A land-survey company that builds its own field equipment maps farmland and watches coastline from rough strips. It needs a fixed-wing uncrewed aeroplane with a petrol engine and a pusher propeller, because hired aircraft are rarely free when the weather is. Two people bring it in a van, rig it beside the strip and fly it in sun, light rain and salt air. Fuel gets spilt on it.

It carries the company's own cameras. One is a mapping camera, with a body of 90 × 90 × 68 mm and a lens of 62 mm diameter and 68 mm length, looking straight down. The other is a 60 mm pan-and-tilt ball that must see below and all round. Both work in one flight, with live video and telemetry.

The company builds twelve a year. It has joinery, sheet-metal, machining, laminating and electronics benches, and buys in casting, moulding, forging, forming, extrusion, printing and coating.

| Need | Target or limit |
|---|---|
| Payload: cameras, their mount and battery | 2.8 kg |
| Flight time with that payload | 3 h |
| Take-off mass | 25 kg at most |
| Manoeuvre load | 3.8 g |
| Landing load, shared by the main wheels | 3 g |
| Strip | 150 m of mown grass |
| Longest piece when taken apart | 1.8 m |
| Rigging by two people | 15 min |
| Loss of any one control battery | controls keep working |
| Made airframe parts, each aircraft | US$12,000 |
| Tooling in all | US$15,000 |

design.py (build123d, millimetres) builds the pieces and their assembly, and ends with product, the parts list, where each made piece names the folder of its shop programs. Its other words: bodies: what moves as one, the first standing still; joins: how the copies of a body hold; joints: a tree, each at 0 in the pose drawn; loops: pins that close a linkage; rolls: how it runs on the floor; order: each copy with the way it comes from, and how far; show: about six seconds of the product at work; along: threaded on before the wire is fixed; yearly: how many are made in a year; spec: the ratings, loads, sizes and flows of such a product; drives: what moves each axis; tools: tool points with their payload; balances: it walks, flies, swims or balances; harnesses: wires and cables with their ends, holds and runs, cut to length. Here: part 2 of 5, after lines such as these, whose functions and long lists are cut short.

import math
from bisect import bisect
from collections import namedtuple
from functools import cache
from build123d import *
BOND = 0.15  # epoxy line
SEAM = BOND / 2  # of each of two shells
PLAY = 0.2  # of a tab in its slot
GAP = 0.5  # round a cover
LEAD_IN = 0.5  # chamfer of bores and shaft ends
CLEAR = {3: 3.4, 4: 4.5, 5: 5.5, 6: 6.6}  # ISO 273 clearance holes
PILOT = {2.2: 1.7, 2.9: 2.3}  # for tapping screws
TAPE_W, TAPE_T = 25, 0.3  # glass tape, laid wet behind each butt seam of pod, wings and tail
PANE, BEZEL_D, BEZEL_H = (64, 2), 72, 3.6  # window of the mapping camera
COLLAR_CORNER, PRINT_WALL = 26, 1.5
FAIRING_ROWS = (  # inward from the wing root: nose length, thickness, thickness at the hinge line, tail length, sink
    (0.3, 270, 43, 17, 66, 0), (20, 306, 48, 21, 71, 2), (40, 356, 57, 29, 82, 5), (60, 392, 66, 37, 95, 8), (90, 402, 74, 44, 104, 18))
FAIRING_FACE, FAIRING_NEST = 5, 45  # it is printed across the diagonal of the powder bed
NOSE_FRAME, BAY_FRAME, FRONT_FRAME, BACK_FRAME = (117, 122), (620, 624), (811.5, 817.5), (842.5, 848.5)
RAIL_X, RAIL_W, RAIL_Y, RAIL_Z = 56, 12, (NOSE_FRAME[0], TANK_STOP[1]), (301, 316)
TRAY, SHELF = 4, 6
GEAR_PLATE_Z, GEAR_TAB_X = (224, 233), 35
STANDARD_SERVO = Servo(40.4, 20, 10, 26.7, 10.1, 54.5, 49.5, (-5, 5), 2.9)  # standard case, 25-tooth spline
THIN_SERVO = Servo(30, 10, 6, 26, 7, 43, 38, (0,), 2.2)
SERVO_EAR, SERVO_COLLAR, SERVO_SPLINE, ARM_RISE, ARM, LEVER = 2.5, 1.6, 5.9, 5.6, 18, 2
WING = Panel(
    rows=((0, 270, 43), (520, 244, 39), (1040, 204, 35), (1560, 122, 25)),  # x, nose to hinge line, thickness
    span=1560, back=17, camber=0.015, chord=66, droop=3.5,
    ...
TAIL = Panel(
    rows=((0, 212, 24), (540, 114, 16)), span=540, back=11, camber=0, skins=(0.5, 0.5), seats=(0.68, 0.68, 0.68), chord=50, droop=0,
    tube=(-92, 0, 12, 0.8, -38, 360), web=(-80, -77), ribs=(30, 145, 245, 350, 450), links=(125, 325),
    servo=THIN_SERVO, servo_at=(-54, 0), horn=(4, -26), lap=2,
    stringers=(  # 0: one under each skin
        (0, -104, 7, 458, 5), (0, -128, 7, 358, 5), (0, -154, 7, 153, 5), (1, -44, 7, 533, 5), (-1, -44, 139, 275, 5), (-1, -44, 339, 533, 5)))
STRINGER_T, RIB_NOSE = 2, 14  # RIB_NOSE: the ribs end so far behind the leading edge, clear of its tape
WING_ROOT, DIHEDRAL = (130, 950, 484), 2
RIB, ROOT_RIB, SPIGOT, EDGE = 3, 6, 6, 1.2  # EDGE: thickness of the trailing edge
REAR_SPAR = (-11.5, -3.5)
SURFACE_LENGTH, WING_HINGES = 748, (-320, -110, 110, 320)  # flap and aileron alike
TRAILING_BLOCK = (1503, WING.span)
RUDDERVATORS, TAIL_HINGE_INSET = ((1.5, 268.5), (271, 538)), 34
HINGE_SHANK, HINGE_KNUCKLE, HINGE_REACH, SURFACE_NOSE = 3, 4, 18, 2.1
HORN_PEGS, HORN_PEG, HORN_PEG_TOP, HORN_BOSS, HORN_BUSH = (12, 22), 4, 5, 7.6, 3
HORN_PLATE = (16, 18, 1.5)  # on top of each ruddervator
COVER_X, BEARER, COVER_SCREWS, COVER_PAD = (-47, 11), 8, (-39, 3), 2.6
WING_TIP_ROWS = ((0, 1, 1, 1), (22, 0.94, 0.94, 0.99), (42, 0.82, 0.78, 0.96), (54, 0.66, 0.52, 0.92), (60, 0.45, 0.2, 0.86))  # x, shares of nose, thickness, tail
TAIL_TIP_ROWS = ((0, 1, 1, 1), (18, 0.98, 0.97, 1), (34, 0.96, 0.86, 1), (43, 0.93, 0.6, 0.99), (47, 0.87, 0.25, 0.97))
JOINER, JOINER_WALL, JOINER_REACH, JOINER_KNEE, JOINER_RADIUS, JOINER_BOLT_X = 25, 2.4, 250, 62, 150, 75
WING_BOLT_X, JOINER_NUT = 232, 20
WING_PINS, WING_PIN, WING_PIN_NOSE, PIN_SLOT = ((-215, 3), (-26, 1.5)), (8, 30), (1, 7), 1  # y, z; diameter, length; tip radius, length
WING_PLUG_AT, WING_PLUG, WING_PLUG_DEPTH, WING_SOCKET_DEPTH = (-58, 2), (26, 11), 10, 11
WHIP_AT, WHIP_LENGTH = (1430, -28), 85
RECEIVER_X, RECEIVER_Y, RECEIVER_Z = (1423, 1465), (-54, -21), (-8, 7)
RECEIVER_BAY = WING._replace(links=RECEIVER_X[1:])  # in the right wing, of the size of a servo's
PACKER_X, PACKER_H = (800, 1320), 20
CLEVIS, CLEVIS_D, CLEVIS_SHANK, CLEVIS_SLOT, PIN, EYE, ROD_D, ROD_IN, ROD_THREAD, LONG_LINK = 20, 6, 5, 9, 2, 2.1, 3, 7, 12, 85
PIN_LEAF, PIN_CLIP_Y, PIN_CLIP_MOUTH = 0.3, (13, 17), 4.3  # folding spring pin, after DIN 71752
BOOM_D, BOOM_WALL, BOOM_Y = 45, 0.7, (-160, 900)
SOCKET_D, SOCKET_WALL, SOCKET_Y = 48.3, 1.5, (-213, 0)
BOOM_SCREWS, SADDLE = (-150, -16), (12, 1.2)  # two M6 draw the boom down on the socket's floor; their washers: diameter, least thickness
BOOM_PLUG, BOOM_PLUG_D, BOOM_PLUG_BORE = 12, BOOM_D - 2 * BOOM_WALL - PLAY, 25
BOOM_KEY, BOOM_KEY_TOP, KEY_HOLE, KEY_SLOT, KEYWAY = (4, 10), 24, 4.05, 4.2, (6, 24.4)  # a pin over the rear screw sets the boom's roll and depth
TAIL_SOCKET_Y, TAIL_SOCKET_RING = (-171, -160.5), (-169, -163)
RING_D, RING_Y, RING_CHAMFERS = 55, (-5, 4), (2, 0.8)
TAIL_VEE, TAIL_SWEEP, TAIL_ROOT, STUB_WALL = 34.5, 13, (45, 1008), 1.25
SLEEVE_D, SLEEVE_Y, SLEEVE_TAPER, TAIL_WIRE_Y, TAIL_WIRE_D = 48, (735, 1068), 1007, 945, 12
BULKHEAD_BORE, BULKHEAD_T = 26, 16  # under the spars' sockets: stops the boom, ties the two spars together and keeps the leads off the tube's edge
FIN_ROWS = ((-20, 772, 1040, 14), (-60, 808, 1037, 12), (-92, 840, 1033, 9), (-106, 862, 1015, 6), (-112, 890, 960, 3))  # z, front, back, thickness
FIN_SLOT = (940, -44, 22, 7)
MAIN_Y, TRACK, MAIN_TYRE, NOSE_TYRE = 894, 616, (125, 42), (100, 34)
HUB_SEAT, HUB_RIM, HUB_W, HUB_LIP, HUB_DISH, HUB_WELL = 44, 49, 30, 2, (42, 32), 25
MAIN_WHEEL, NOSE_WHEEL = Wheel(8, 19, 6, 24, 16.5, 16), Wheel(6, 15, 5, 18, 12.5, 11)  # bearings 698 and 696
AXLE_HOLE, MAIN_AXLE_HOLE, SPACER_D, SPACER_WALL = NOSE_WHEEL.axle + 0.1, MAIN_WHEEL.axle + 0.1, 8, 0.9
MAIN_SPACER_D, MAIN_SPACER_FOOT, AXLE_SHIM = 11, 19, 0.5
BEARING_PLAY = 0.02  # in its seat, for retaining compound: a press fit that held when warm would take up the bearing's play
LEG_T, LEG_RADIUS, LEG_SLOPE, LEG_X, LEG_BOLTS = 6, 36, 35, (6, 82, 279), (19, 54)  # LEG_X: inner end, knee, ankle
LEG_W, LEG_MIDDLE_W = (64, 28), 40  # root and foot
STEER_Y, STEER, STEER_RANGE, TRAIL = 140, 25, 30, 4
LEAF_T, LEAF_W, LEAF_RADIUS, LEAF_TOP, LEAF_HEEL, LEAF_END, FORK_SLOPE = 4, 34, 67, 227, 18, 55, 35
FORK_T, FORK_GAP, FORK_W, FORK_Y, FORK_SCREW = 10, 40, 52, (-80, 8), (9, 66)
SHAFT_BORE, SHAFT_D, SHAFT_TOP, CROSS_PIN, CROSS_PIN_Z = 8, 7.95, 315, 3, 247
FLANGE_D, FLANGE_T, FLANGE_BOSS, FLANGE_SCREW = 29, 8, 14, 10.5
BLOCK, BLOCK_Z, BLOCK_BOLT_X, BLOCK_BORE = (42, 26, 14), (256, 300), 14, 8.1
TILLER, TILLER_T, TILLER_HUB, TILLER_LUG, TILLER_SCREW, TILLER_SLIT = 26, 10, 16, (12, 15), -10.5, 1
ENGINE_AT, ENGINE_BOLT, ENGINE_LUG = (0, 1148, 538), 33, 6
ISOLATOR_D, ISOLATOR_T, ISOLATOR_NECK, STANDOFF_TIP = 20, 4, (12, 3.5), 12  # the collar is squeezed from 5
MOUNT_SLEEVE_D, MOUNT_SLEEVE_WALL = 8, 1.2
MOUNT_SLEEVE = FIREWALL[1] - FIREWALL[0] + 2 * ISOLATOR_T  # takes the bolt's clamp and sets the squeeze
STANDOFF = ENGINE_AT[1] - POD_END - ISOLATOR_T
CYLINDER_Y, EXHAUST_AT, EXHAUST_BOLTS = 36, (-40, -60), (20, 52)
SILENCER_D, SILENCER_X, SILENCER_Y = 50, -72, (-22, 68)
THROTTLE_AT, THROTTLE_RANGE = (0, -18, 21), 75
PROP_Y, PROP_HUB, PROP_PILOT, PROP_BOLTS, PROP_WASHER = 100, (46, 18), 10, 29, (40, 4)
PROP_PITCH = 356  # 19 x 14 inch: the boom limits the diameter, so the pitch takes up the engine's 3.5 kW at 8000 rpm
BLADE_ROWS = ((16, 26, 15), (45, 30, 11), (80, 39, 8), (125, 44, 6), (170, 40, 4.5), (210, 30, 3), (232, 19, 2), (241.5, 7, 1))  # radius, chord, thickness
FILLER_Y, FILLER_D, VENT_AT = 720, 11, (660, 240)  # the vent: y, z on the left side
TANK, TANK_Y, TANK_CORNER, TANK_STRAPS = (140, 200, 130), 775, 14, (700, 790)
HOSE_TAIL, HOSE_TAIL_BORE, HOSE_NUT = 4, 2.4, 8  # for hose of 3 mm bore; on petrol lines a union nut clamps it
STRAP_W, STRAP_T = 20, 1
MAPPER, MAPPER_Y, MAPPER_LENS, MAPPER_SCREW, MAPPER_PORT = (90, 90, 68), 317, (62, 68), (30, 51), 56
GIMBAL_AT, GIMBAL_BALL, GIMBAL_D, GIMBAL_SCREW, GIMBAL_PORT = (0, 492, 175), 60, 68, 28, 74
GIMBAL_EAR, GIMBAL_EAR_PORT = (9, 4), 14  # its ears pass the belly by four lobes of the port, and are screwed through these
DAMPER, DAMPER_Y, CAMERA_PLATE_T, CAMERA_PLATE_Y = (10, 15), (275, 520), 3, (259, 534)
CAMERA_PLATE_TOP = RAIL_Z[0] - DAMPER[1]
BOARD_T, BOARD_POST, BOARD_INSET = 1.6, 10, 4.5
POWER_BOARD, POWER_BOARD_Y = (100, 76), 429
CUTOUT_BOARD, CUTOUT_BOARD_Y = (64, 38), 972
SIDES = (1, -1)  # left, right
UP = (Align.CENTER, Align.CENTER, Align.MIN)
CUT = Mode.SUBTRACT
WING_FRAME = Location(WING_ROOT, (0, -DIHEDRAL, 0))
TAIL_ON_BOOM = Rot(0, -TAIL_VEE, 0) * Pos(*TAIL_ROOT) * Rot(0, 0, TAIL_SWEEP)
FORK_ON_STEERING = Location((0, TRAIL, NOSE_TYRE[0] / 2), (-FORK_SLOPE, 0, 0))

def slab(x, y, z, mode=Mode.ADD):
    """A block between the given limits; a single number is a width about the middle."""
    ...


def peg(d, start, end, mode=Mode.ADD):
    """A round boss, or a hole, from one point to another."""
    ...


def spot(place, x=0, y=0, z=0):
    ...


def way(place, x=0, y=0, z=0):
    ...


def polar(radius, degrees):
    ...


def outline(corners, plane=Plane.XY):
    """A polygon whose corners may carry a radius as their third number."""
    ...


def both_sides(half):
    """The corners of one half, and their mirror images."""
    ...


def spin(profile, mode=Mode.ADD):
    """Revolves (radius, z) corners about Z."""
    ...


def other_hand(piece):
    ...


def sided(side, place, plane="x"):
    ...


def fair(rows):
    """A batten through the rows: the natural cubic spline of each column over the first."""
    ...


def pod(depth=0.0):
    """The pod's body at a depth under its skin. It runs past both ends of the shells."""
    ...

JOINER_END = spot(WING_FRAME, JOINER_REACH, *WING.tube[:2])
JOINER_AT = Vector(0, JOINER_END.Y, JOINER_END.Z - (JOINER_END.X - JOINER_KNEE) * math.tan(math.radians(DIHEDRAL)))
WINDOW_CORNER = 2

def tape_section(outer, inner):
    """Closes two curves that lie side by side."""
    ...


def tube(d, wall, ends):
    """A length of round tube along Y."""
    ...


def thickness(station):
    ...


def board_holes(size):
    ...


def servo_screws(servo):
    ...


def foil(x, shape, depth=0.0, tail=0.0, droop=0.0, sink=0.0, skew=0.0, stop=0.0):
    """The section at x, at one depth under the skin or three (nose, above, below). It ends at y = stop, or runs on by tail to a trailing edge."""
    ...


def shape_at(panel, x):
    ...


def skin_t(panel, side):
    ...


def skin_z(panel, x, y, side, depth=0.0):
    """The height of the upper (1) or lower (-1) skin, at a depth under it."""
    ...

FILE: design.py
@cache
def panel_body(panel, depth=0.0):
    """It runs past the skins' ends and past the hinge line."""
    past = 15 + depth
    stations = [-past + (panel.span + 2 * past) * k / 8 for k in range(9)]
    return Solid.make_loft([foil(x, shape_at(panel, x), depth, stop=3 + depth).outer_wire() for x in stations])


def cover_plan(panel, grow=0.0):
    """A servo's cover, about the plane of its linkage."""
    (x0, x1), y0, y1 = COVER_X, panel.web[1] + GAP, REAR_SPAR[0] - GAP
    return outline([(x, y, WINDOW_CORNER + grow) for x, y in ((x0 - grow, y0 - grow), (x1 + grow, y0 - grow), (x1 + grow, y1 + grow), (x0 - grow, y1 + grow))])


WING_BOLT_PORT, WHIP_PORT = (WING_BOLT_X, WING.tube[0], 13), (*WHIP_AT, 10)  # x, y, diameter


@cache
def panel_skin(panel, side, port=None, bays=()):
    with BuildPart() as skin:
        slab((0, panel.span), (-300, 0), (side * SEAM, side * 50))
        add(panel_body(panel), mode=Mode.INTERSECT)
        add(panel_body(panel, skin_t(panel, side)), mode=CUT)
        if side < 0:
            extrude([(Pos(x, 0) * cover_plan(panel, GAP)).face() for x in panel.links + bays], -50, mode=CUT)
        if port:
            peg(port[2], (*port[:2], 0), (*port[:2], side * 50), CUT)
    return skin.part


def make_left_wing_upper_skin():
    return panel_skin(WING, 1)


def make_right_wing_upper_skin():
    return other_hand(panel_skin(WING, 1, WHIP_PORT))


def make_left_wing_lower_skin():
    return panel_skin(WING, -1, WING_BOLT_PORT)


def make_right_wing_lower_skin():
    return other_hand(panel_skin(WING, -1, WING_BOLT_PORT, RECEIVER_BAY.links))


def make_left_tail_upper_skin():
    return panel_skin(TAIL, 1)


def make_right_tail_upper_skin():
    return other_hand(make_left_tail_upper_skin())


def make_left_tail_lower_skin():
    return panel_skin(TAIL, -1)


def make_right_tail_lower_skin():
    return other_hand(make_left_tail_lower_skin())


# ======== Inside the panels


def spar_ends(panel):
    return (ROOT_RIB if panel is WING else SPIGOT + BOND), panel.span - SPIGOT - BOND


def wire_way(panel, x):
    """Middle, length and height of the slot that the leads take through a rib."""
    front, back = panel.web[1] + 5, REAR_SPAR[0] - (20 if panel is WING else 38)
    top, bottom = (skin_z(panel, x, (front + back) / 2, side) for side in SIDES)
    return (front + back) / 2, (top + bottom) / 2, back - front, round((top - bottom) / 2)


def skins_of(skin):
    return (skin,) if skin else SIDES


def stringer_z(panel, x, y, side, depth=0.0):
    """At a depth under the edge by which a stringer is bonded to the skin."""
    seat = panel.seats[1 + SIDES.index(side)]
    return side * (min(side * skin_z(panel, x, y + s * STRINGER_T / 2, side, seat) for s in SIDES) - depth)


def rib_blank(panel, x, thick):
    """A rib about its middle plane at x, with the hole for the spar tube."""
    y, z, size, _, _, tube_end = panel.tube
    extrude(foil(-thick / 2, shape_at(panel, x + thick / 2), panel.seats), thick, dir=(1, 0, 0))
    if x < tube_end and panel is WING:
        with Locations((0, y, z)):
            Box(thick, size + PLAY, size + PLAY, mode=CUT)
    elif x < tube_end:
        peg(size + PLAY, (-thick, y, z), (thick, y, z), CUT)


def rib(panel, number):
    x = panel.ribs[number - 1]
    y, z, length, height = wire_way(panel, x)
    front, back = -0.82 * shape_at(panel, x)[0], panel.tube[0] - panel.tube[2] / 2 - 8
    with BuildPart() as plate:
        rib_blank(panel, x, RIB)
        slab(RIB, (REAR_SPAR[0], 10), 60, CUT)
        slab(RIB, (panel.web[0] - PLAY / 2, panel.web[1] + PLAY / 2), (-30, panel.tube[1]), CUT)  # half lap with the web
        slab(RIB, (-300, RIB_NOSE - shape_at(panel, x)[0]), 60, CUT)
        if panel is WING and PACKER_X[0] < x < PACKER_X[1]:
            slab(RIB, (PACKER_Y[0] - PLAY / 2, panel.web[0]), (-30, panel.tube[1] + (PACKER_H + PLAY) / 2), CUT)
        for skin, at, start, end, _ in panel.stringers:
            for side in skins_of(skin) if start < x < end else ():
                slab(RIB, (at - (STRINGER_T + PLAY) / 2, at + (STRINGER_T + PLAY) / 2), (stringer_z(panel, x, at, side, panel.lap + PLAY / 2), side * 30), CUT)
        with BuildSketch(Plane.YZ):
            with Locations((y, z)):
                SlotOverall(length, height)
            if back - front > height + 4:
                with Locations(((front + back) / 2, z)):
                    SlotOverall(back - front, height)
        extrude(amount=RIB, both=True, mode=CUT)
    return plate.part


def make_wing_rib(number):
    return rib(WING, number)


def make_tail_rib(number):
    return rib(TAIL, number)


def root_holes(x, slot=0):
    """For the two pins and the connector, between the limits x. The rear pin's hole may be a slot along the chord."""
    d = WING_PIN[0] + 0.1
    front, rear = WING_PINS
    peg(d, (x[0], *front), (x[1], *front), CUT)
    for y in {rear[0] - slot / 2, rear[0] + slot / 2}:
        peg(d, (x[0], y, rear[1]), (x[1], y, rear[1]), CUT)
    if slot:
        with Locations((0, *rear)):
            slab(x, slot, d, CUT)
    with Locations((0, *WING_PLUG_AT)):
        slab(x, WING_PLUG[0] + PLAY, WING_PLUG[1] + PLAY, CUT)


def wing_pin_profile():
    (d, length), (tip_r, nose) = WING_PIN, WING_PIN_NOSE
    return [(tip_r, length), (d / 2, length - nose), (d / 2, LEAD_IN), (d / 2 - LEAD_IN, 0)]


def make_wing_pin():
    """Two set the wing's incidence and take its torque; they are home before the connector meets."""
    with BuildPart() as pin:
        spin([(0, WING_PIN[1]), *wing_pin_profile(), (0, 0)])
    return pin.part


def make_root_rib():
    with BuildPart() as plate:
        rib_blank(WING, ROOT_RIB / 2, ROOT_RIB)
        root_holes((-ROOT_RIB, ROOT_RIB))
    return plate.part


def spar_web(panel):
    start, end = spar_ends(panel)
    stations = [start + (end - start) * k / 16 for k in range(17)]
    top, bottom = ([(x, side * min(side * skin_z(panel, x, y, side, seat) for y in panel.web)) for x in stations] for side, seat in zip(SIDES, panel.seats[1:]))
    with BuildPart() as web:
        with BuildSketch(Plane.XZ):
            with BuildLine():
                Spline(*bottom)
                Line(bottom[-1], top[-1])
                Spline(*top[::-1])
                Line(top[0], bottom[0])
            make_face()
            with Locations(*[(x, panel.tube[1]) for x in panel.ribs]):
                Rectangle(RIB + PLAY, 40, align=(Align.CENTER, Align.MIN), mode=CUT)
            if panel is WING:  # lightened where the tube carries the load
                with Locations(*[(x - share * panel.ribs[0], panel.tube[1]) for x in panel.ribs[:4] for share in (0.27, 0.73)]):
                    SlotOverall(64, 16, mode=CUT)
        extrude(amount=thickness(panel.web) / 2, both=True)
    return web.part


def make_wing_web():
    return spar_web(WING)


def make_tail_web():
    return spar_web(TAIL)


def stringer(panel, number):
    skin, y, start, end, depth = panel.stringers[number - 1]
    side = skins_of(skin)[0]
    outer, inner = ([(x, stringer_z(panel, x, y, side, under)) for x in (start + (end - start) * k / 12 for k in range(13))] for under in (0, depth))
    inward = (Align.CENTER, Align.MAX if side > 0 else Align.MIN)
    bays = [(x, panel.servo_at[1] + panel.servo.width / 2) for x in panel.links] + [(RECEIVER_X[1], RECEIVER_Z[1])] * (panel is WING)
    with BuildPart() as lath:
        with BuildSketch(Plane.XZ):
            with BuildLine():
                Spline(*outer)
                Line(outer[-1], inner[-1])
                Spline(*inner[::-1])
                Line(inner[0], outer[0])
            make_face()
            with Locations(*[(x, stringer_z(panel, x, y, side, panel.lap)) for x in panel.ribs if start < x < end]):  # half laps with the ribs
                Rectangle(RIB + 2 * PLAY, 20, align=inward, mode=CUT)
            if side > 0 and y > panel.web[1]:  # over the servos and the receiver
                with Locations(*[(x + sum(COVER_X) / 2, top + 2 * PLAY) for x, top in bays]):
                    RectangleRounded(thickness(COVER_X), 20, 2, align=inward, mode=CUT)
        extrude(amount=STRINGER_T / 2, both=True)
    return lath.part


def make_wing_stringer(number):
    return stringer(WING, number)


def make_tail_stringer(number):
    return stringer(TAIL, number)


def nose_tape(panel):
    """Laps both skins inside the leading edge."""
    def round_nose(x, depth):
        shape = shape_at(panel, x)
        curve = foil(x, shape, depth).edges().sort_by(SortBy.LENGTH)[-1]
        nose, half = curve.param_at_point((x, depth[0] - shape[0], 0)), TAPE_W / 2 / curve.length
        return Edge.make_spline([curve @ (nose + half * k / 8) for k in range(-8, 9)], parameters=list(range(17)))

    start, end, seat = ROOT_RIB + 2, panel.span - SPIGOT - 2, (max(panel.skins) + BOND, *panel.seats[1:])
    sections = [tape_section(round_nose(x, seat), round_nose(x, tuple(depth + TAPE_T for depth in seat))) for x in (start + (end - start) * k / 8 for k in range(9))]
    with BuildPart() as tape:
        loft(sections)
    return tape.part


def make_wing_nose_tape():
    return nose_tape(WING)


def make_tail_nose_tape():
    return nose_tape(TAIL)


def rear_spar_section(panel):
    height = lambda y, side: round(side * min(side * skin_z(panel, panel.span * k / 8, y, side, skin_t(panel, side) + BOND) for k in range(9)), 2)
    return [(y, height(y, side)) for y, side in zip((*REAR_SPAR, *REAR_SPAR[::-1]), (-1, -1, 1, 1))]


def hinge_stations(panel):
    """For each control surface of the panel."""
    if panel is WING:
        return [[middle + x for x in WING_HINGES] for middle in panel.links]
    return [[start + TAIL_HINGE_INSET, end - TAIL_HINGE_INSET] for start, end in RUDDERVATORS]


def strip(section, ends):
    extrude(outline(section, Plane.YZ.offset(ends[0])), ends[1] - ends[0])


def rear_spar(panel):
    with BuildPart() as spar:
        strip(rear_spar_section(panel), spar_ends(panel))
        for x in sum(hinge_stations(panel), []):
            peg(HINGE_SHANK, (x, 0, 0), (x, -20, 0), CUT)
    return spar.part


def make_left_rear_spar():
    return rear_spar(WING)


def make_right_rear_spar():
    return other_hand(rear_spar(WING))


def make_tail_rear_spar():
    return rear_spar(TAIL)


def square_tube(plane, size, wall):
    with BuildSketch(plane) as section:
        RectangleRounded(size, size, 2 * wall)
        RectangleRounded(size - 2 * wall, size - 2 * wall, wall, mode=CUT)
    return section.sketch


def make_wing_spar_tube():
    _, _, size, wall, *ends = WING.tube
    with BuildPart() as spar:
        extrude(square_tube(Plane.YZ.offset(ends[0]), size, wall), thickness(ends))
        peg(CLEAR[6], (WING_BOLT_X, 0, 0), (WING_BOLT_X, 0, -size), CUT)
    return spar.part


PACKER_Y = (WING.tube[0] + WING.tube[2] / 2 + PLAY / 2, WING.web[0] - PLAY / 2)


def make_spar_packer():
    """The outer wing's spar: it laps the tube by 200, and runs on uncut beside the web, past the slots of two ribs."""
    with BuildPart() as packer:
        Box(thickness(PACKER_X), thickness(PACKER_Y), PACKER_H)
    return packer.part


def make_tail_spar_tube():
    return tube(*TAIL.tube[2:4], TAIL.tube[4:])


JOINER_BOLT_SEAT = Pos(-JOINER_AT) * WING_FRAME * Pos(WING_BOLT_X, *WING.tube[:2])


def make_wing_joiner():
    x, _, z = JOINER_END - JOINER_AT
    with BuildPart() as joiner:
        with BuildLine(Plane.XZ) as path:
            FilletPolyline((-x, z), (-JOINER_KNEE, 0), (JOINER_KNEE, 0), (x, z), radius=JOINER_RADIUS)
        sweep(square_tube(Plane((-x, 0, z), (0, 1, 0), (x - JOINER_KNEE, 0, -z)), JOINER, JOINER_WALL), path.wire())
        for s in SIDES:
            seat = sided(s, JOINER_BOLT_SEAT)
            peg(CLEAR[6], spot(seat), spot(seat, z=-JOINER), CUT)
            peg(CLEAR[5], (s * JOINER_BOLT_X, -JOINER, 0), (s * JOINER_BOLT_X, JOINER, 0), CUT)
    return joiner.part


def make_joiner_nut():
    with BuildPart() as block:
        Box(JOINER_NUT, JOINER_NUT, JOINER_NUT)
        fillet(block.edges().filter_by(Axis.X), JOINER_WALL)
        Hole(6 / 2)  # M6
    return block.part


def make_servo_bearer():
    with BuildPart() as bearer:
        Box(thickness(COVER_X), BEARER, BEARER, align=UP)
        with GridLocations(thickness(COVER_SCREWS), 0, 2, 1):
            Hole(PILOT[2.2] / 2)
    return bearer.part


def cover_z(panel, y):
    """The lower skin, in the mean of the panel's servo bays."""
    return sum(skin_z(panel, x + sum(COVER_X) / 2, y, -1) for x in panel.links) / len(panel.links)


def bearer_seats(panel):
    """y and z of the undersides of the two bearers of a servo bay."""
    return [(y, round(cover_z(panel, y + BEARER / 2) + 1.7, 1)) for y in (panel.web[1] + BEARER / 2, REAR_SPAR[0] - BEARER / 2)]


def cover_plate(panel, floor, floor_end):
    """Flush with the lower skin, flat inside, with a pad under each screw."""
    front, back = panel.web[1], REAR_SPAR[0]
    (_, front_pad), (_, back_pad) = bearer_seats(panel)
    belly = [(y, cover_z(panel, y)) for y in (front, (front + back) / 2, back)]
    with BuildPart() as plate:
        with BuildSketch(Plane.YZ):
            with BuildLine():
                ThreePointArc(*belly)
                Polyline(belly[2], (back, back_pad), (back - BEARER - GAP, back_pad), (back - BEARER - GAP, belly[2][1] + 1), (floor_end, floor),
                         (front + BEARER + GAP, floor), (front + BEARER + GAP, front_pad), (front, front_pad), belly[0])
            make_face()
        extrude(amount=60, both=True)
        extrude(cover_plan(panel), -30, mode=Mode.INTERSECT)
        with Locations(*[(x, y, z - COVER_PAD) for x in COVER_SCREWS for y, z in bearer_seats(panel)]):
            Cylinder(2.75, COVER_PAD, align=UP)
            Cylinder(1.25, COVER_PAD, align=UP, mode=CUT)
    return plate.part


def servo_cover(panel):
    servo, (axis_y, axis_z) = panel.servo, panel.servo_at
    floor, ears, middle = axis_z - servo.width / 2 - PLAY, -servo.up - ARM_RISE, axis_y - servo.axis + servo.length / 2
    with BuildPart() as cover:
        add(cover_plate(panel, floor, middle + servo.ears / 2 + GAP))
        for s in SIDES:
            slab((ears - 9, ears), (middle + s * (servo.length / 2 + 0.3), middle + s * (servo.ears / 2 + GAP)), (floor - 0.5, axis_z + servo.width / 2 - 1))
        for z, y in servo_screws(servo):
            peg(PILOT[servo.screw], (ears, axis_y + y, axis_z + z), (ears - 9, axis_y + y, axis_z + z), CUT)
        slab(CLEVIS_D + 3, (axis_y - ARM + (3 if panel is TAIL else -1), axis_y + ARM + 6), 60, CUT)  # the arm swings here
    return cover.part


def make_receiver_cover():
    return other_hand(cover_plate(RECEIVER_BAY, RECEIVER_Z[0], RECEIVER_Y[1]))


def make_left_wing_servo_cover():
    return servo_cover(WING)


def make_right_wing_servo_cover():
    return other_hand(servo_cover(WING))


def make_left_tail_servo_cover():
    return servo_cover(TAIL)


def make_right_tail_servo_cover():
    return other_hand(servo_cover(TAIL))


# ======== Control surfaces, tips and roots


def surface_section(panel):
    """Trailing-edge stock with a bevelled nose."""
    shoulder, half = round(panel.back * 0.37, 1), panel.back / 2 - 0.5
    top = [(SURFACE_NOSE, 2.6), (shoulder, half), (panel.chord, EDGE / 2 - panel.droop)]
    return [(SURFACE_NOSE, -2.6), (shoulder, -half), (panel.chord, -EDGE / 2 - panel.droop), *top[::-1]]


def control_surface(panel, ends, hinges, horn):
    with BuildPart() as surface:
        strip(surface_section(panel), ends)
        for x in hinges:
            peg(HINGE_SHANK, (x, 0, 0), (x, HINGE_REACH + 1, 0), CUT)
        with Locations(*[(horn, y) for y in HORN_PEGS]):
            Hole(HORN_PEG / 2)
    return surface.part


def make_wing_surface():
    """Flap and aileron."""
    return control_surface(WING, (-SURFACE_LENGTH / 2, SURFACE_LENGTH / 2), WING_HINGES, 0)


def make_inner_ruddervator():
    return control_surface(TAIL, RUDDERVATORS[0], hinge_stations(TAIL)[0], TAIL.links[0])


def make_outer_ruddervator():
    return control_surface(TAIL, RUDDERVATORS[1], hinge_stations(TAIL)[1], TAIL.links[1])


def horn(panel):
    (y0, z0), (y1, z1) = surface_section(panel)[1:3]
    under = lambda y, by=0: (y, z0 + (z1 - z0) * (y - y0) / (y1 - y0) - by)
    (y, z), front, back = panel.horn, HORN_PEGS[0] - 5, HORN_PEGS[1] + 5
    with BuildPart() as lever:
        strip([under(front), under(front, 2), under(back, 2), under(back)], (-6, 6))
        strip([under(front, 1), (y - 2.8, z + 0.5), (y + 2, z - 2), under(back, 1)], (-LEVER / 2, LEVER / 2))
        peg(HORN_BOSS, (-LEVER / 2, y, z), (LEVER / 2, y, z))
        for at in HORN_PEGS:
            peg(HORN_PEG - PLAY, (0, *under(at, 1)), (0, at, HORN_PEG_TOP))
        peg(HORN_BUSH + 2 * BOND, (-LEVER, y, z), (LEVER, y, z), CUT)
    return lever.part


def make_wing_horn():
    return horn(WING)


def make_tail_horn():
    return horn(TAIL)


def horn_plate_seat():
    """On the ruddervator's upper face, between the horn's pegs."""
    (y1, z1), (y0, z0) = surface_section(TAIL)[3:5]
    y, slope = sum(HORN_PEGS) / 2, (z1 - z0) / (y1 - y0)
    return Location((0, y, z0 + slope * (y - y0)), (math.degrees(math.atan(slope)), 0, 0))


def make_horn_plate():
    """Bonded over the ends of the horn's pegs, so that they cannot pull through the thin cedar."""
    width, length, thick = HORN_PLATE
    with BuildPart() as plate:
        with BuildSketch():
            RectangleRounded(width, length, 2)
            with GridLocations(0, thickness(HORN_PEGS), 1, 2):
                Circle((HORN_PEG + GAP) / 2, mode=CUT)
        extrude(amount=thick)
    return plate.part


def inside(shape, wall):
    """The hollow of a printed aerofoil."""
    length, thick, back, camber = shape
    return length - 3 * wall, thick - 2 * wall, back - 2 * wall, camber


def tip(panel, rows, skew=0.0):
    length, thick, back, camber = shape_at(panel, panel.span)
    start, seat, spigot_end = panel.span + BOND, panel.seats, REAR_SPAR[1] - GAP if panel is WING else -1
    shapes = [(x, (length * nose, thick * full, back * full, camber), tail, skew * x / rows[-1][0]) for x, nose, full, tail in rows]
    with BuildPart() as cap:
        loft([foil(start + x, shape, tail=panel.chord * tail, droop=panel.droop, skew=lean) for x, shape, tail, lean in shapes])
        extrude(foil(panel.span - SPIGOT, shapes[0][1], seat, stop=spigot_end), SPIGOT + 1, dir=(1, 0, 0))
        hollow = [(-SPIGOT - 1, *shapes[0][1:]), *shapes[:3]]
        loft([foil(start + x, inside(shape, PRINT_WALL if x > 0 else max(seat) + 1), skew=lean, stop=spigot_end - PRINT_WALL) for x, shape, _, lean in hollow], ruled=True, mode=CUT)
    return cap.part


@cache
def make_left_wing_tip():
    return tip(WING, WING_TIP_ROWS)


def make_right_wing_tip():
    return other_hand(make_left_wing_tip())


@cache
def make_tail_tip():
    return tip(TAIL, TAIL_TIP_ROWS, math.tan(math.radians(TAIL_SWEEP)))


def trailing_block_section():
    half, tongue = WING.back / 2, WING.back / 2 - max(WING.skins) - 2
    return [(REAR_SPAR[1], 2 - tongue), (1.2, 0.1 - half), (WING.chord, -EDGE / 2 - WING.droop), (WING.chord, EDGE / 2 - WING.droop), (1.2, half - 0.2), (REAR_SPAR[1], tongue - 2)]


def make_trailing_block():
    with BuildPart() as block:
        strip(trailing_block_section(), (-thickness(TRAILING_BLOCK) / 2, thickness(TRAILING_BLOCK) / 2))
    return block.part


def fairing_section(inward, wall=0.0):
    length, thick, back, tail, sink = fair(FAIRING_ROWS)(inward)
    shape = (length - 5 * wall, thick - 2 * wall, back - 2 * wall, WING.camber * WING.rows[0][1] / length)
    return WING_FRAME * foil(-inward, shape, tail=tail - 9 * wall, droop=WING.droop - wall / 3, sink=sink)


FAIRING_PLACE = Pos(*WING_ROOT) * Rot(-FAIRING_NEST, 0, 0)


@cache
def make_left_root_fairing():
    y, z = WING.tube[:2]
    with BuildPart() as fairing:
        loft([fairing_section(row[0]) for row in FAIRING_ROWS])
        loft([fairing_section(inward, PRINT_WALL) for inward in (FAIRING_FACE, 22, 42, 62, 92)], mode=CUT)
        add(pod(-BOND), mode=CUT)
        with Locations(WING_FRAME):
            root_holes((-FAIRING_FACE - 1, 1), PIN_SLOT)
            with Locations((0, y, z)):
                slab((-FAIRING_FACE - 1, 1), JOINER + 0.6, JOINER + 0.6, CUT)
    with BuildPart() as nested:
        add(FAIRING_PLACE.inverse() * fairing.part)
    return nested.part


def make_right_root_fairing():
    return other_hand(make_left_root_fairing())


def tail_wire_holes():
    return [((0, TAIL_WIRE_Y, 0), spot(sided(s, Rot(0, -TAIL_VEE, 0) * Pos(30, TAIL_WIRE_Y, 0)))) for s in SIDES]


def make_tail_root():
    y, _, size, _, socket, _ = TAIL.tube
    seat, r, inner = max(TAIL.seats), SLEEVE_D / 2, -110
    with BuildPart() as stub:
        loft([foil(x, shape_at(TAIL, x), tail=TAIL.chord) for x in (inner, -BOND)])
        extrude(foil(SPIGOT, shape_at(TAIL, SPIGOT), seat, stop=-1), SPIGOT + 1, dir=(-1, 0, 0))
        with BuildPart(mode=CUT):
            walls = ((inner - 1, STUB_WALL), (-5, STUB_WALL), (-2, seat + 1), (SPIGOT + 1, seat + 1))
            loft([foil(x, inside(shape_at(TAIL, x), wall), stop=-2.5) for x, wall in walls], ruled=True)
            slab((inner - 2, SPIGOT + 2), (y - size / 2 - 2.5, y + size / 2 + 2.5), 60, CUT)
        peg(size + PLAY, (socket, y, 0), (SPIGOT + 1, y, 0), CUT)
        split(bisect_by=Plane(TAIL_ON_BOOM.inverse() * Plane.YZ.offset(1).location))
    with BuildPart() as root:
        front, back = SLEEVE_Y
        revolve(outline([(0, front), (r - 0.4, front), (r, front + 20), (r, SLEEVE_TAPER, 90), (7, back, 6), (0, back)], Plane.ZY), Axis.Y)
        left = TAIL_ON_BOOM * stub.part
        add([left, left.mirror(Plane.YZ)])
        bore = (BOOM_D + PLAY) / 2
        bulkhead = [(bore, BOOM_Y[1]), (BULKHEAD_BORE / 2, BOOM_Y[1], 1.5), (BULKHEAD_BORE / 2, BOOM_Y[1] + BULKHEAD_T, 1.5), (bore, BOOM_Y[1] + BULKHEAD_T)]
        revolve(outline([(0, front), (bore, front), *bulkhead, (bore - 1, SLEEVE_TAPER - 2), (7, back - 10), (0, back - 10)], Plane.ZY), Axis.Y, mode=CUT)
        for ends in tail_wire_holes():
            peg(TAIL_WIRE_D, *ends, CUT)
    return root.part


def fin_section(z, front, back, thick):
    chord = back - front
    return Location((0, front + 0.76 * chord, z), (0, 90, 0)) * foil(0, (0.76 * chord, thick, 0.55 * thick + 0.4, 0), tail=0.24 * chord)


def make_ventral_fin():
    y, z, height, width = FIN_SLOT
    with BuildPart() as fin:
        loft([fin_section(*row) for row in FIN_ROWS])
        with BuildPart(mode=CUT):
            loft([fin_section(z + (k == 0), front + 9, back - 26, thick - 2.4) for k, (z, front, back, thick) in enumerate(FIN_ROWS[:3])])
            with BuildSketch(Plane.YZ):
                with Locations((y, z)):
                    SlotOverall(height + 3, width + 3, rotation=90)
            extrude(amount=10, both=True, mode=CUT)
        with BuildSketch(Plane.YZ):  # tie-down slot
            with Locations((y, z)):
                SlotOverall(height, width, rotation=90)
        extrude(amount=10, both=True, mode=CUT)
        peg(SLEEVE_D + PLAY, (0, SLEEVE_Y[0], 0), (0, SLEEVE_Y[1], 0), CUT)
    return fin.part


def boom_screw_holes():
    for y in BOOM_SCREWS:
        peg(CLEAR[6], (0, y, 0), (0, y, -SOCKET_D), CUT)


def make_boom():
    with BuildPart() as boom:
        add(tube(BOOM_D, BOOM_WALL, BOOM_Y))
        boom_screw_holes()
        peg(KEY_HOLE, (0, BOOM_SCREWS[1], 0), (0, BOOM_SCREWS[1], BOOM_D), CUT)
    return boom.part


def make_boom_plug():
    """Bonded in the boom, one over each screw: it is the nut, and keeps the thin tube round. Its y points down."""
    with BuildPart() as plug:
        Cylinder(BOOM_PLUG_D / 2, BOOM_PLUG)
        Hole(BOOM_PLUG_BORE / 2)
        chamfer(plug.edges().filter_by(GeomType.CIRCLE), LEAD_IN)
        peg(6, (0, 0, 0), (0, BOOM_D, 0), CUT)  # M6
        peg(KEY_HOLE, (0, 0, 0), (0, -BOOM_D, 0), CUT)
    return plug.part


KEY_SLOT_END = BOOM_SCREWS[1] + (KEY_SLOT - BOOM_KEY[0]) / 2  # centre of the round end on which the key stops


def make_boom_socket():
    with BuildPart() as socket:
        add(tube(SOCKET_D, SOCKET_WALL, SOCKET_Y))
        boom_screw_holes()
        with BuildSketch():
            SlotCenterPoint((0, 0), (0, KEY_SLOT_END), KEY_SLOT)
        extrude(amount=SOCKET_D, mode=CUT)
    return socket.part


def make_tail_socket_ring():
    """Holds the tail's connector in the boom socket."""
    return make_ring(BOOM_PLUG_BORE, SOCKET_D - 2 * SOCKET_WALL - PLAY, thickness(TAIL_SOCKET_RING))


RING_BORES = (SOCKET_D + PLAY, BOOM_D + 0.3)

def make_boom_collar():
    (front, back), r, (wide, narrow) = RING_Y, RING_D / 2, (d / 2 for d in RING_BORES)
    outer, inner = RING_CHAMFERS
    with BuildPart() as collar:
        spin([(wide, front), (r - LEAD_IN, front), (r, front + LEAD_IN), (r, back - outer), (r - outer, back), (narrow + inner, back), (narrow, back - inner), (narrow, 0), (wide, 0)])
        slab((0, KEYWAY[1]), KEYWAY[0], RING_Y, CUT)
    return collar.part


def link_length(panel):
    return math.dist(panel.horn, (panel.servo_at[0], panel.servo_at[1] - ARM))


def rod_length(pins):
    return round(pins - 2 * (CLEVIS - ROD_IN))


def pushrod(pins):
    with BuildPart() as rod:
        peg(ROD_D, (0, -rod_length(pins) / 2, 0), (0, rod_length(pins) / 2, 0))  # M3 at both ends
    return rod.part


def make_wing_pushrod():
    return pushrod(link_length(WING))


def make_tail_pushrod():
    return pushrod(link_length(TAIL))


def make_long_pushrod():
    return pushrod(LONG_LINK)


# ======== Landing gear


def leg_line():
    """The middle of the leg's thickness, as x and z: inner end, knee, ankle, foot."""
    (inner, knee, ankle), top = LEG_X, GEAR_PLATE_Z[1] + LEG_T / 2
    return [(inner, top), (knee, top), (ankle, top - (ankle - knee) * math.tan(math.radians(LEG_SLOPE))), (ankle, MAIN_TYRE[0] / 2 - LEG_W[1] / 2)]


def make_main_leg():
    line, middle = leg_line(), LEG_RADIUS + LEG_T / 2
    shin = Location((line[1][0], 0, line[1][1]), (0, LEG_SLOPE, 0))
    start = middle * math.tan(math.radians(LEG_SLOPE / 2))
    end = math.dist(*line[1:3]) - middle * math.tan(math.radians(45 - LEG_SLOPE / 2))
    (wide, narrow), axle = (w / 2 for w in LEG_W), MAIN_TYRE[0] / 2
    with BuildPart() as leg:
        with BuildLine(Plane.XZ) as path:
            FilletPolyline(*line, radius=middle)
        with BuildSketch(Plane.YZ.offset(line[0][0])):
            with Locations((0, line[0][1])):
                Rectangle(LEG_W[0], LEG_T)
        sweep(path=path.wire())
        for s in SIDES:  # it tapers between the bends
            extrude(shin * outline([(start, s * wide), ((start + end) / 2, s * LEG_MIDDLE_W / 2), (end, s * narrow), (end + 80, s * narrow), (end + 80, s * 40), (start, s * 40)]), 60, both=True, mode=CUT)
        with BuildSketch(Plane.YZ.offset(line[3][0])):
            with Locations((0, axle)):
                Rectangle(LEG_W[0], LEG_W[0], align=(Align.CENTER, Align.MAX))
                Circle(narrow, mode=CUT)
                Circle(MAIN_AXLE_HOLE / 2)
        extrude(amount=LEG_T, both=True, mode=CUT)
        with Locations(*[(x, 0, line[0][1]) for x in LEG_BOLTS]):
            Cylinder(CLEAR[6] / 2, 2 * LEG_T, mode=CUT)
    return leg.part


def leaf_line():
    """The middle of the nose leaf, as y and z: heel, start of the bow, its front, its end, toe."""
    radius, top = LEAF_RADIUS + LEAF_T / 2, LEAF_TOP - LEAF_T / 2
    toe, inward = spot(FORK_ON_STEERING, 0, -LEAF_END, (FORK_T + LEAF_T) / 2), way(FORK_ON_STEERING, z=1)
    y, z = toe.Y + (radius - (top - radius - toe.Z) * inward.Z) / inward.Y, top - radius
    return [(LEAF_HEEL, top), (y, top), (y - radius, z), (y - radius * inward.Y, z - radius * inward.Z), (toe.Y, toe.Z)]


FORK_SEATS = [FORK_ON_STEERING * Pos(s * FORK_SCREW[0], -FORK_SCREW[1], FORK_T / 2 + LEAF_T) for s in SIDES]
FLANGE_SEATS = [Location((s * FLANGE_SCREW, 0, LEAF_TOP - LEAF_T), (180, 0, 0)) for s in SIDES]


def make_nose_leg():
    heel, *bow, toe = leaf_line()
    with BuildPart() as leaf:
        with BuildLine(Plane.YZ) as path:
            Line(heel, bow[0])
            ThreePointArc(*bow)
            Line(bow[2], toe)
        with BuildSketch(Plane.XZ.offset(-heel[0])):
            with Locations((0, heel[1])):
                Rectangle(LEAF_W, LEAF_T)
        sweep(path=path.wire())
        with Locations(*FORK_SEATS, *FLANGE_SEATS):
            Cylinder(CLEAR[4] / 2, 3 * LEAF_T, mode=CUT)
    return leaf.part


def fork_plan():
    (front, back), outer, inner = FORK_Y, FORK_W / 2, FORK_GAP / 2
    return outline(both_sides([(LEAF_W / 2, front, 3), (outer, -LEAF_END - 3, 12), (outer, back, 2), (inner, back, 2), (inner, -LEAF_END, 10)]))


def make_nose_fork():
    with BuildPart() as fork:
        extrude(fork_plan(), FORK_T / 2, both=True)
        peg(AXLE_HOLE, (-FORK_W, 0, 0), (FORK_W, 0, 0), CUT)
        with Locations(*[(s * FORK_SCREW[0], -FORK_SCREW[1]) for s in SIDES]):
            Hole(4 / 2)  # M4
    return fork.part


FLANGE_H = BLOCK_Z[0] - LEAF_TOP


def flange_profile():
    boss, rim = FLANGE_BOSS / 2, FLANGE_D / 2
    return [(boss - LEAD_IN, FLANGE_H), (boss, FLANGE_H - LEAD_IN), (boss, FLANGE_T, 0.4), (rim - LEAD_IN, FLANGE_T), (rim, FLANGE_T - LEAD_IN), (rim, 0)]


def make_steering_flange():
    bore, rim = SHAFT_BORE / 2, FLANGE_D / 2
    with BuildPart() as flange:
        spin([(bore, 0), (bore, FLANGE_H - LEAD_IN), (bore + LEAD_IN, FLANGE_H), *flange_profile()])
        with GridLocations(2 * FLANGE_SCREW, 0, 2, 1):
            Hole(4 / 2)  # M4
        peg(CROSS_PIN, (0, -rim, CROSS_PIN_Z - LEAF_TOP), (0, rim, CROSS_PIN_Z - LEAF_TOP), CUT)
    return flange.part


def make_steering_shaft():
    with BuildPart() as shaft:
        Cylinder(SHAFT_D / 2, SHAFT_TOP - LEAF_TOP, align=UP)
        chamfer(shaft.edges().filter_by(GeomType.CIRCLE), LEAD_IN)
        peg(CROSS_PIN, (0, -SHAFT_D, CROSS_PIN_Z - LEAF_TOP), (0, SHAFT_D, CROSS_PIN_Z - LEAF_TOP), CUT)
    return shaft.part


def block_plan():
    front = NOSE_FRAME[1] - STEER_Y
    return outline(both_sides([(BLOCK[0] / 2, front, 1), (BLOCK[0] / 2, front + BLOCK[1], 2)]))


def make_steering_block():
    with BuildPart() as block:
        extrude(block_plan(), BLOCK[2])
        Hole(BLOCK_BORE / 2)
        chamfer(block.edges(Select.LAST).filter_by(GeomType.CIRCLE), LEAD_IN)
        for s in SIDES:
            peg(CLEAR[4], (s * BLOCK_BOLT_X, -BLOCK[1], BLOCK[2] / 2), (s * BLOCK_BOLT_X, BLOCK[1], BLOCK[2] / 2), CUT)
    return block.part


def tiller_plan(tongue):
    """The clamp's hub and lug, with or without the tongue that takes the clevis."""
    half, lug = TILLER_HUB / 2, TILLER_LUG[1]
    nose = [(half, 2, 10), (2.8, TILLER - 9, 10), (2.8, TILLER + 3, 2.5)] if tongue else [(half, 2, 10), (half - 2.08, half, 2)]
    return outline(both_sides([(half, -lug, 1), *nose]))


def make_steering_arm():
    with BuildPart() as arm:
        extrude(tiller_plan(False), TILLER_T)
        extrude(Pos(0, 0, TILLER_T) * tiller_plan(True), -LEVER)
        Hole(SHAFT_BORE / 2)
        with Locations((0, TILLER)):
            Hole(EYE / 2)
        slab(TILLER_SLIT, (-TILLER_LUG[1], 0), 3 * TILLER_T, CUT)
        peg(3, (TILLER_HUB, TILLER_SCREW, TILLER_T / 2), (0, TILLER_SCREW, TILLER_T / 2), CUT)  # M3
        peg(CLEAR[3], (-TILLER_HUB, TILLER_SCREW, TILLER_T / 2), (0, TILLER_SCREW, TILLER_T / 2), CUT)
    return arm.part


def hub_inside(size):
    """Radius and z, from the rim of the dish to the bore between the bearings."""
    seat, face = (size.bearing + BEARING_PLAY) / 2, size.core / 2
    return [(HUB_DISH[0] / 2, HUB_W / 2), (HUB_DISH[1] / 2, face), (seat + 0.4, face), (seat, face - 0.4), (seat, face - size.width), (size.bore / 2, face - size.width)]


def wheel_hub(size):
    well = [(HUB_WELL / 2, size.well / 2), (HUB_SEAT / 2, size.well / 2)]
    half = [*well, (HUB_SEAT / 2, HUB_W / 2 - HUB_LIP), (HUB_RIM / 2, HUB_W / 2 - HUB_LIP), (HUB_RIM / 2, HUB_W / 2), *hub_inside(size)]
    with BuildPart() as hub:
        spin([*half, *[(r, -z) for r, z in reversed(half)]])
    return hub.part


def make_wheel_hub():
    return wheel_hub(NOSE_WHEEL)


def make_main_wheel_hub():
    return wheel_hub(MAIN_WHEEL)


def between_bearings(size):
    return size.core - 2 * size.width


MAIN_SPACER = TRACK / 2 - MAIN_WHEEL.core / 2 - LEG_X[2] - LEG_T / 2
NOSE_SPACER = (FORK_GAP - NOSE_WHEEL.core) / 2 - 0.05


def spacer(length):
    with BuildPart() as sleeve:
        Cylinder(SPACER_D / 2, length, align=UP)
        Hole(SPACER_D / 2 - SPACER_WALL)
    return sleeve.part


def make_bearing_spacer():
    return spacer(between_bearings(NOSE_WHEEL))


def make_main_bearing_spacer():
    return make_ring(MAIN_AXLE_HOLE, MAIN_SPACER_D, between_bearings(MAIN_WHEEL))


def main_spacer_profile():
    return [(MAIN_SPACER_D / 2, MAIN_SPACER), (MAIN_SPACER_D / 2, MAIN_SPACER - 2), (MAIN_SPACER_FOOT / 2, 5), (MAIN_SPACER_FOOT / 2, 0)]


def make_main_wheel_spacer():
    """The axle bolt clamps its wide foot on the leg with 10 kN, so that it takes the wheel's moment off the thread."""
    with BuildPart() as cone:
        spin([(MAIN_AXLE_HOLE / 2, MAIN_SPACER), *main_spacer_profile(), (MAIN_AXLE_HOLE / 2, 0)])
    return cone.part


def make_nose_wheel_spacer():
    return spacer(NOSE_SPACER)


def make_mount_sleeve():
    return make_ring(MOUNT_SLEEVE_D - 2 * MOUNT_SLEEVE_WALL, MOUNT_SLEEVE_D, MOUNT_SLEEVE)


def standoff_profile():
    return [(STANDOFF_TIP / 2 - 0.5, STANDOFF), (STANDOFF_TIP / 2, STANDOFF - 0.5), (STANDOFF_TIP / 2, STANDOFF / 2), (ISOLATOR_D / 2 - 0.5, 3), (ISOLATOR_D / 2 - 0.5, 0)]


def make_engine_standoff():
    with BuildPart() as standoff:
        spin([(CLEAR[5] / 2, STANDOFF), *standoff_profile(), (CLEAR[5] / 2, 0)])
    return standoff.part


def board(size):
    with BuildPart() as bare:
        Box(*size, BOARD_T, align=UP)
        with Locations(*board_holes(size)):
            Hole(3.2 / 2)
    return bare.part


def make_power_board():
    return board(POWER_BOARD)


def make_cutout_board():
    return board(CUTOUT_BOARD)


# ======== Bought units, modelled to their outer sizes


def engine_bolts():
    return [(sx * ENGINE_BOLT, sz * ENGINE_BOLT) for sx in SIDES for sz in SIDES]


def prop_bolts():
    return [tuple(polar(PROP_BOLTS / 2, 45 + 90 * k))[:2] for k in range(4)]


PLUG_CAP, HALL_SENSOR, FUEL_INLET = (20, CYLINDER_Y, -138), (16, 75, -22), (-12, -18, -24)  # where the leads and the hose meet the engine


def make_engine():
    x, z = EXHAUST_AT
    with BuildPart() as engine:
        revolve(outline([(0, 0), (29, 0), (29, 60, 6), (20, 66, 3), (17, PROP_Y - 12), (0, PROP_Y - 12)]), Axis.Y)  # crankcase
        with BuildSketch(Plane.XZ):
            for turn in (45, -45):
                SlotCenterToCenter(2 * math.hypot(ENGINE_BOLT, ENGINE_BOLT), 14, rotation=turn)
            with Locations(*engine_bolts()):
                Circle(CLEAR[5] / 2, mode=CUT)
        extrude(amount=-ENGINE_LUG)
        peg(46, (0, CYLINDER_Y, -10), (0, CYLINDER_Y, -114))
        with BuildSketch(*[Plane.XY.offset(fin) for fin in range(-110, -45, 6)]):
            with Locations((0, CYLINDER_Y)):
                RectangleRounded(68, 66, 16)
        extrude(amount=2)
        peg(18, (0, CYLINDER_Y, -110), (0, CYLINDER_Y, -148))  # spark plug under its cap
        peg(11, (0, *PLUG_CAP[1:]), PLUG_CAP)
        slab((x, 0), (EXHAUST_BOLTS[0] - 6, EXHAUST_BOLTS[1] + 6), (z - 9, z + 9))
        slab((x, x + 12), (CYLINDER_Y - 10, CYLINDER_Y + 10), (z - 6, z + 6), CUT)
        for y in EXHAUST_BOLTS:
            peg(5, (x, y, z), (x + 13, y, z), CUT)
        slab(30, (-34, 0), 30)  # carburettor on its reed block
        peg(22, (0, -34, 0), (0, -41, 0))
        peg(16, (0, -41, 0), (0, -24, 0), CUT)
        peg(4.1, (*THROTTLE_AT[:2], 5), THROTTLE_AT, CUT)
        peg(HOSE_TAIL, FUEL_INLET, (*FUEL_INLET[:2], -14))
        peg(HOSE_NUT, Vector(FUEL_INLET) + (0, 0, 1), (*FUEL_INLET[:2], -14))
        slab((4, HALL_SENSOR[0]), (66, 84), (-25, -10))
        peg(12.1, (0, 66, 0), (0, PROP_Y, 0), CUT)
    return engine.part


def make_crankshaft():
    with BuildPart() as crank:
        peg(12, (0, 67, 0), (0, PROP_Y, 0))
        peg(42, (0, PROP_Y - 11, 0), (0, PROP_Y, 0))
        peg(PROP_PILOT - 0.05, (0, PROP_Y, 0), (0, PROP_Y + 25, 0))
        for x, z in prop_bolts():
            peg(5, (x, PROP_Y, z), (x, PROP_Y - 11, z), CUT)
    return crank.part


def lever_features(hub):
    """A flat arm along Y with an eye for a clevis pin."""
    extrude(outline(both_sides([(hub / 2 - 0.5, 0), (2.5, ARM + 2.6, 2.2)])), LEVER / 2, both=True)
    with Locations((0, ARM)):
        Hole(EYE / 2)


def make_throttle_lever():
    with BuildPart() as lever:
        peg(4, (0, 0, 5.1 - THROTTLE_AT[2]), (0, 0, 0))
        Cylinder(4, 4)
        lever_features(8)
    return lever.part


def make_silencer():
    (flange, z), (front, back) = EXHAUST_AT, SILENCER_Y
    with BuildPart() as can:
        peg(SILENCER_D, (SILENCER_X, front, z), (SILENCER_X, back, z))
        fillet(can.edges().filter_by(GeomType.CIRCLE), 7)
        slab((SILENCER_X, flange), (EXHAUST_BOLTS[0] - 6, EXHAUST_BOLTS[1] + 6), (z - 9, z + 9))
        outlet = (SILENCER_X + 14, back - 20, z - 8), (SILENCER_X + 26, back + 12, z - 22)
        peg(15, *outlet)
        peg(12, *outlet, CUT)
        slab((SILENCER_X, flange), (CYLINDER_Y - 10, CYLINDER_Y + 10), (z - 6, z + 6), CUT)
        for y in EXHAUST_BOLTS:
            peg(CLEAR[5], (flange, y, z), (flange - 70, y, z), CUT)
            peg(9.5, (flange - 45, y, z), (flange - 70, y, z), CUT)
    return can.part


def make_propeller():
    hub_d, hub_t = PROP_HUB
    sections = []
    for radius, chord, thick in BLADE_ROWS:
        pitch = min(math.degrees(math.atan(PROP_PITCH / (2 * math.pi * radius))), 0.7 * radius - 9)
        section = foil(radius, (0.76 * chord, thick, 0.5 * thick + 0.8, 0), tail=0.24 * chord)
        sections.append(Rot(90 - pitch, 0, 0) * Pos(0, 0.3 * chord) * section)
    with BuildPart() as propeller:
        loft(sections)
        loft([Rot(0, 180, 0) * section for section in sections])
        peg(hub_d, (0, -hub_t / 2, 0), (0, hub_t / 2, 0))
        peg(PROP_PILOT, (0, -hub_t, 0), (0, hub_t, 0), CUT)
        for x, z in prop_bolts():
            peg(5.2, (x, -hub_t, z), (x, hub_t, z), CUT)
    return propeller.part


def make_face_washer():
    with BuildPart() as plate:
        Cylinder(PROP_WASHER[0] / 2, PROP_WASHER[1], align=UP)
        Hole(PROP_PILOT / 2)
        with Locations(*prop_bolts()):
            Hole(5.2 / 2)
    return plate.part


def servo_case(servo):
    middle = servo.length / 2 - servo.axis
    with BuildPart() as case:
        slab(servo.width, (-servo.axis, servo.length - servo.axis), (-servo.down, servo.up))
        fillet(case.edges().filter_by(Axis.Z), 1)
        slab(servo.width, (middle - servo.ears / 2, middle + servo.ears / 2), (0, SERVO_EAR))
        peg(min(13, servo.width - 1), (0, 0, servo.up), (0, 0, servo.up + SERVO_COLLAR))
        peg(SERVO_SPLINE + 0.1, (0, 0, servo.up - 3), (0, 0, servo.up + SERVO_COLLAR), CUT)
        with Locations(*servo_screws(servo)):
            Hole(servo.screw / 2 + 0.2)
    return case.part


def make_servo():
    return servo_case(STANDARD_SERVO)


def make_tail_servo():
    return servo_case(THIN_SERVO)


def make_servo_arm():
    with BuildPart() as arm:
        peg(SERVO_SPLINE, (0, 0, -ARM_RISE - 2.9), (0, 0, 0))
        peg(8.4, (0, 0, -3.5), (0, 0, LEVER / 2))
        peg(5.4, (0, 0, 0), (0, 0, 2.5))  # its screw
        lever_features(8.4)
    return arm.part


def make_clevis():
    with BuildPart() as fork:
        extrude(outline(both_sides([(2.5, -2.6, 2), (2.5, CLEVIS_SLOT + 2)])), CLEVIS_D / 2, both=True)
        peg(CLEVIS_SHANK, (0, CLEVIS_SLOT + 2, 0), (0, CLEVIS, 0))
        slab(10, (-4, CLEVIS_SLOT), LEVER + 0.4, CUT)
        peg(ROD_D, (0, CLEVIS_SLOT + 1, 0), (0, CLEVIS, 0), CUT)
        Hole(PIN / 2 + 0.01)
    return fork.part


def make_clevis_pin():
    """Its spring leaf snaps round the clevis's shank, and is lifted with a fingernail."""
    cheek, (front, back) = CLEVIS_D / 2, PIN_CLIP_Y
    with BuildPart() as pin:
        peg(PIN, (0, 0, -cheek), (0, 0, cheek))
        slab(4, (-2, back), (cheek, cheek + PIN_LEAF))
        slab(2, PIN_CLIP_Y, (0, cheek))
        peg(CLEVIS_SHANK + 2 * PIN_LEAF, (0, front, 0), (0, back, 0))
        peg(CLEVIS_SHANK, (0, front, 0), (0, back, 0), CUT)
        slab(PIN_CLIP_MOUTH, PIN_CLIP_Y, (-cheek, 0), CUT)
    return pin.part


def make_hinge_fork():
    with BuildPart() as fork:
        peg(HINGE_KNUCKLE, (-2.5, 0, 0), (2.5, 0, 0))
        slab(5, (REAR_SPAR[1], 0), 3)
        slab(2.1, (-2.2, 3), 6, CUT)
        peg(1.2, (-2, 0, 0), (2, 0, 0))
        peg(HINGE_SHANK - 0.1, (0, REAR_SPAR[1], 0), (0, REAR_SPAR[0] + 0.1, 0))
    return fork.part


def make_hinge_eye():
    with BuildPart() as eye:
        peg(HINGE_KNUCKLE, (-1, 0, 0), (1, 0, 0))
        slab(2, (0, 3), 2)
        peg(HINGE_SHANK - 0.1, (0, SURFACE_NOSE, 0), (0, HINGE_REACH, 0))
        peg(1.3, (-1, 0, 0), (1, 0, 0), CUT)
    return eye.part


def tyre(size):
    r, half, bead = size[0] / 2, size[1] / 2, HUB_W / 2 - HUB_LIP
    side = [(HUB_SEAT / 2, bead), (HUB_RIM / 2 + 0.5, bead), (HUB_RIM / 2 + 3, half, 3), (r, half, half - 1)]
    with BuildPart() as rubber:
        spin([*side, *[(c[0], -c[1], *c[2:]) for c in reversed(side)]])
    return rubber.part


def make_main_tyre():
    return tyre(MAIN_TYRE)


def make_nose_tyre():
    return tyre(NOSE_TYRE)


def case(size, corner=3):
    """A plain housing or pack, standing on z = 0."""
    with BuildPart() as unit:
        Box(*size, align=UP)
        fillet(unit.edges().filter_by(Axis.Z), corner)
    return unit.part


def hose_tail(mouth, inward, nut=False):
    """A barbed nipple, 9 long, with or without the union nut that clamps the hose on it."""
    at = lambda depth: Vector(mouth) + Vector(inward) * depth
    peg(HOSE_TAIL, mouth, at(9))
    if nut:
        peg(HOSE_NUT, at(1), at(9))
    peg(HOSE_TAIL_BORE, mouth, at(12), CUT)


TANK_FILL, TANK_VENT, TANK_FEED = (-35, -TANK[1] / 2 - 8, TANK[2] - 20), (35, -TANK[1] / 2 - 8, TANK[2] - 20), (-30, TANK[1] / 2 + 8, TANK[2] - 20)


def make_fuel_tank():
    with BuildPart() as tank:
        Box(*TANK, align=UP)
        fillet(tank.edges(), TANK_CORNER)
        with BuildPart(mode=CUT) as room:
            with Locations((0, 0, PRINT_WALL)):
                Box(*(size - 2 * PRINT_WALL for size in TANK), align=UP)
            fillet(room.edges(), TANK_CORNER - PRINT_WALL)
        for nipple, inward in ((TANK_FILL, Vector(0, 1, 0)), (TANK_VENT, Vector(0, 1, 0)), (TANK_FEED, Vector(0, -1, 0))):
            hose_tail(nipple, inward, nut=True)
    return tank.part


def make_fuel_filler():
    with BuildPart() as filler:
        spin([(0, -13), (FILLER_D / 2, -13), (FILLER_D / 2, 0.1), (15, 0.1), (15, 4), (13, 4), (13, 18, 7), (0, 18)])
        hose_tail((0, 0, -22), (0, 0, 1), nut=True)
    return filler.part


def make_vent_nipple():
    """Its stub lets an overflow drip clear of the skin."""
    with BuildPart() as nipple:
        spin([(HOSE_TAIL_BORE / 2, -12), (HOSE_TAIL / 2, -12), (HOSE_TAIL / 2, -4), (3, -4), (3, 0.05), (6, 0.05), (6, 2), (2, 4), (2, 24), (HOSE_TAIL_BORE / 2, 24)])
    return nipple.part


def strap(corners):
    with BuildPart() as loop:
        with BuildSketch(Plane.XZ):
            inside = outline(both_sides(corners))
            add(inside)
            offset(amount=STRAP_T)
            add(inside, mode=CUT)
        extrude(amount=STRAP_W / 2, both=True)
    return loop.part


def make_pack_strap(across, height):
    return strap([(across / 2, -TRAY), (across / 2, height)])


def make_tank_strap():
    return strap([(RAIL_X + RAIL_W / 2, -thickness(RAIL_Z)), (TANK[0] / 2, 8), (TANK[0] / 2, TANK[2], TANK_CORNER)])


def make_mapping_camera():
    (d, length), (x, y) = MAPPER_LENS, MAPPER_SCREW
    with BuildPart() as camera:
        add(case(MAPPER, 8))
        slab(2 * x + 12, 2 * y + 10, (0, 4))
        sockets(MAPPER_PORTS, MAPPER[2])
        spin([(0, 0), (d / 2, 0), (d / 2, 20 - length), (d / 2 - 3, 18 - length), (d / 2 - 3, -length), (d / 2 - 7, -length), (d / 2 - 10, 4 - length), (0, 3 - length)])
        with GridLocations(2 * x, 2 * y, 2, 2):
            Hole(CLEAR[3] / 2)
    return camera.part


def make_camera_window():
    with BuildPart() as pane:
        Cylinder(PANE[0] / 2, PANE[1], align=UP)
    return pane.part


GIMBAL_TOP, GIMBAL_NECK, GIMBAL_CHEEK = CAMERA_PLATE_TOP - CAMERA_PLATE_T - GIMBAL_AT[2], 46, 21


def make_gimbal_base():
    with BuildPart() as base:
        peg(GIMBAL_D, (0, 0, GIMBAL_NECK + 0.2), (0, 0, GIMBAL_TOP))
        peg(20.1, (0, 0, GIMBAL_NECK), (0, 0, GIMBAL_NECK + 15), CUT)
        with BuildSketch(Plane.XY.offset(GIMBAL_TOP)):
            for turn in (45, -45):
                SlotCenterToCenter(2 * math.hypot(GIMBAL_SCREW, GIMBAL_SCREW), GIMBAL_EAR[0], rotation=turn)
            with GridLocations(2 * GIMBAL_SCREW, 2 * GIMBAL_SCREW, 2, 2):
                Circle(CLEAR[3] / 2, mode=CUT)
        extrude(amount=-GIMBAL_EAR[1])
        sockets({"lead": (0, 0, 17)}, GIMBAL_TOP)
    return base.part


def make_gimbal_yoke():
    r = GIMBAL_BALL / 2 + 1
    with BuildPart() as yoke:
        spin([(0, -r), (r, -r, r - 1), (r, GIMBAL_NECK), (10, GIMBAL_NECK), (10, GIMBAL_NECK + 14), (0, GIMBAL_NECK + 14)])
        slab(2 * GIMBAL_CHEEK + 0.4, 80, (-40, r), CUT)
        for s in SIDES:
            peg(10, (s * (GIMBAL_CHEEK - 6), 0, 0), (s * (GIMBAL_CHEEK + 1), 0, 0))
    return yoke.part
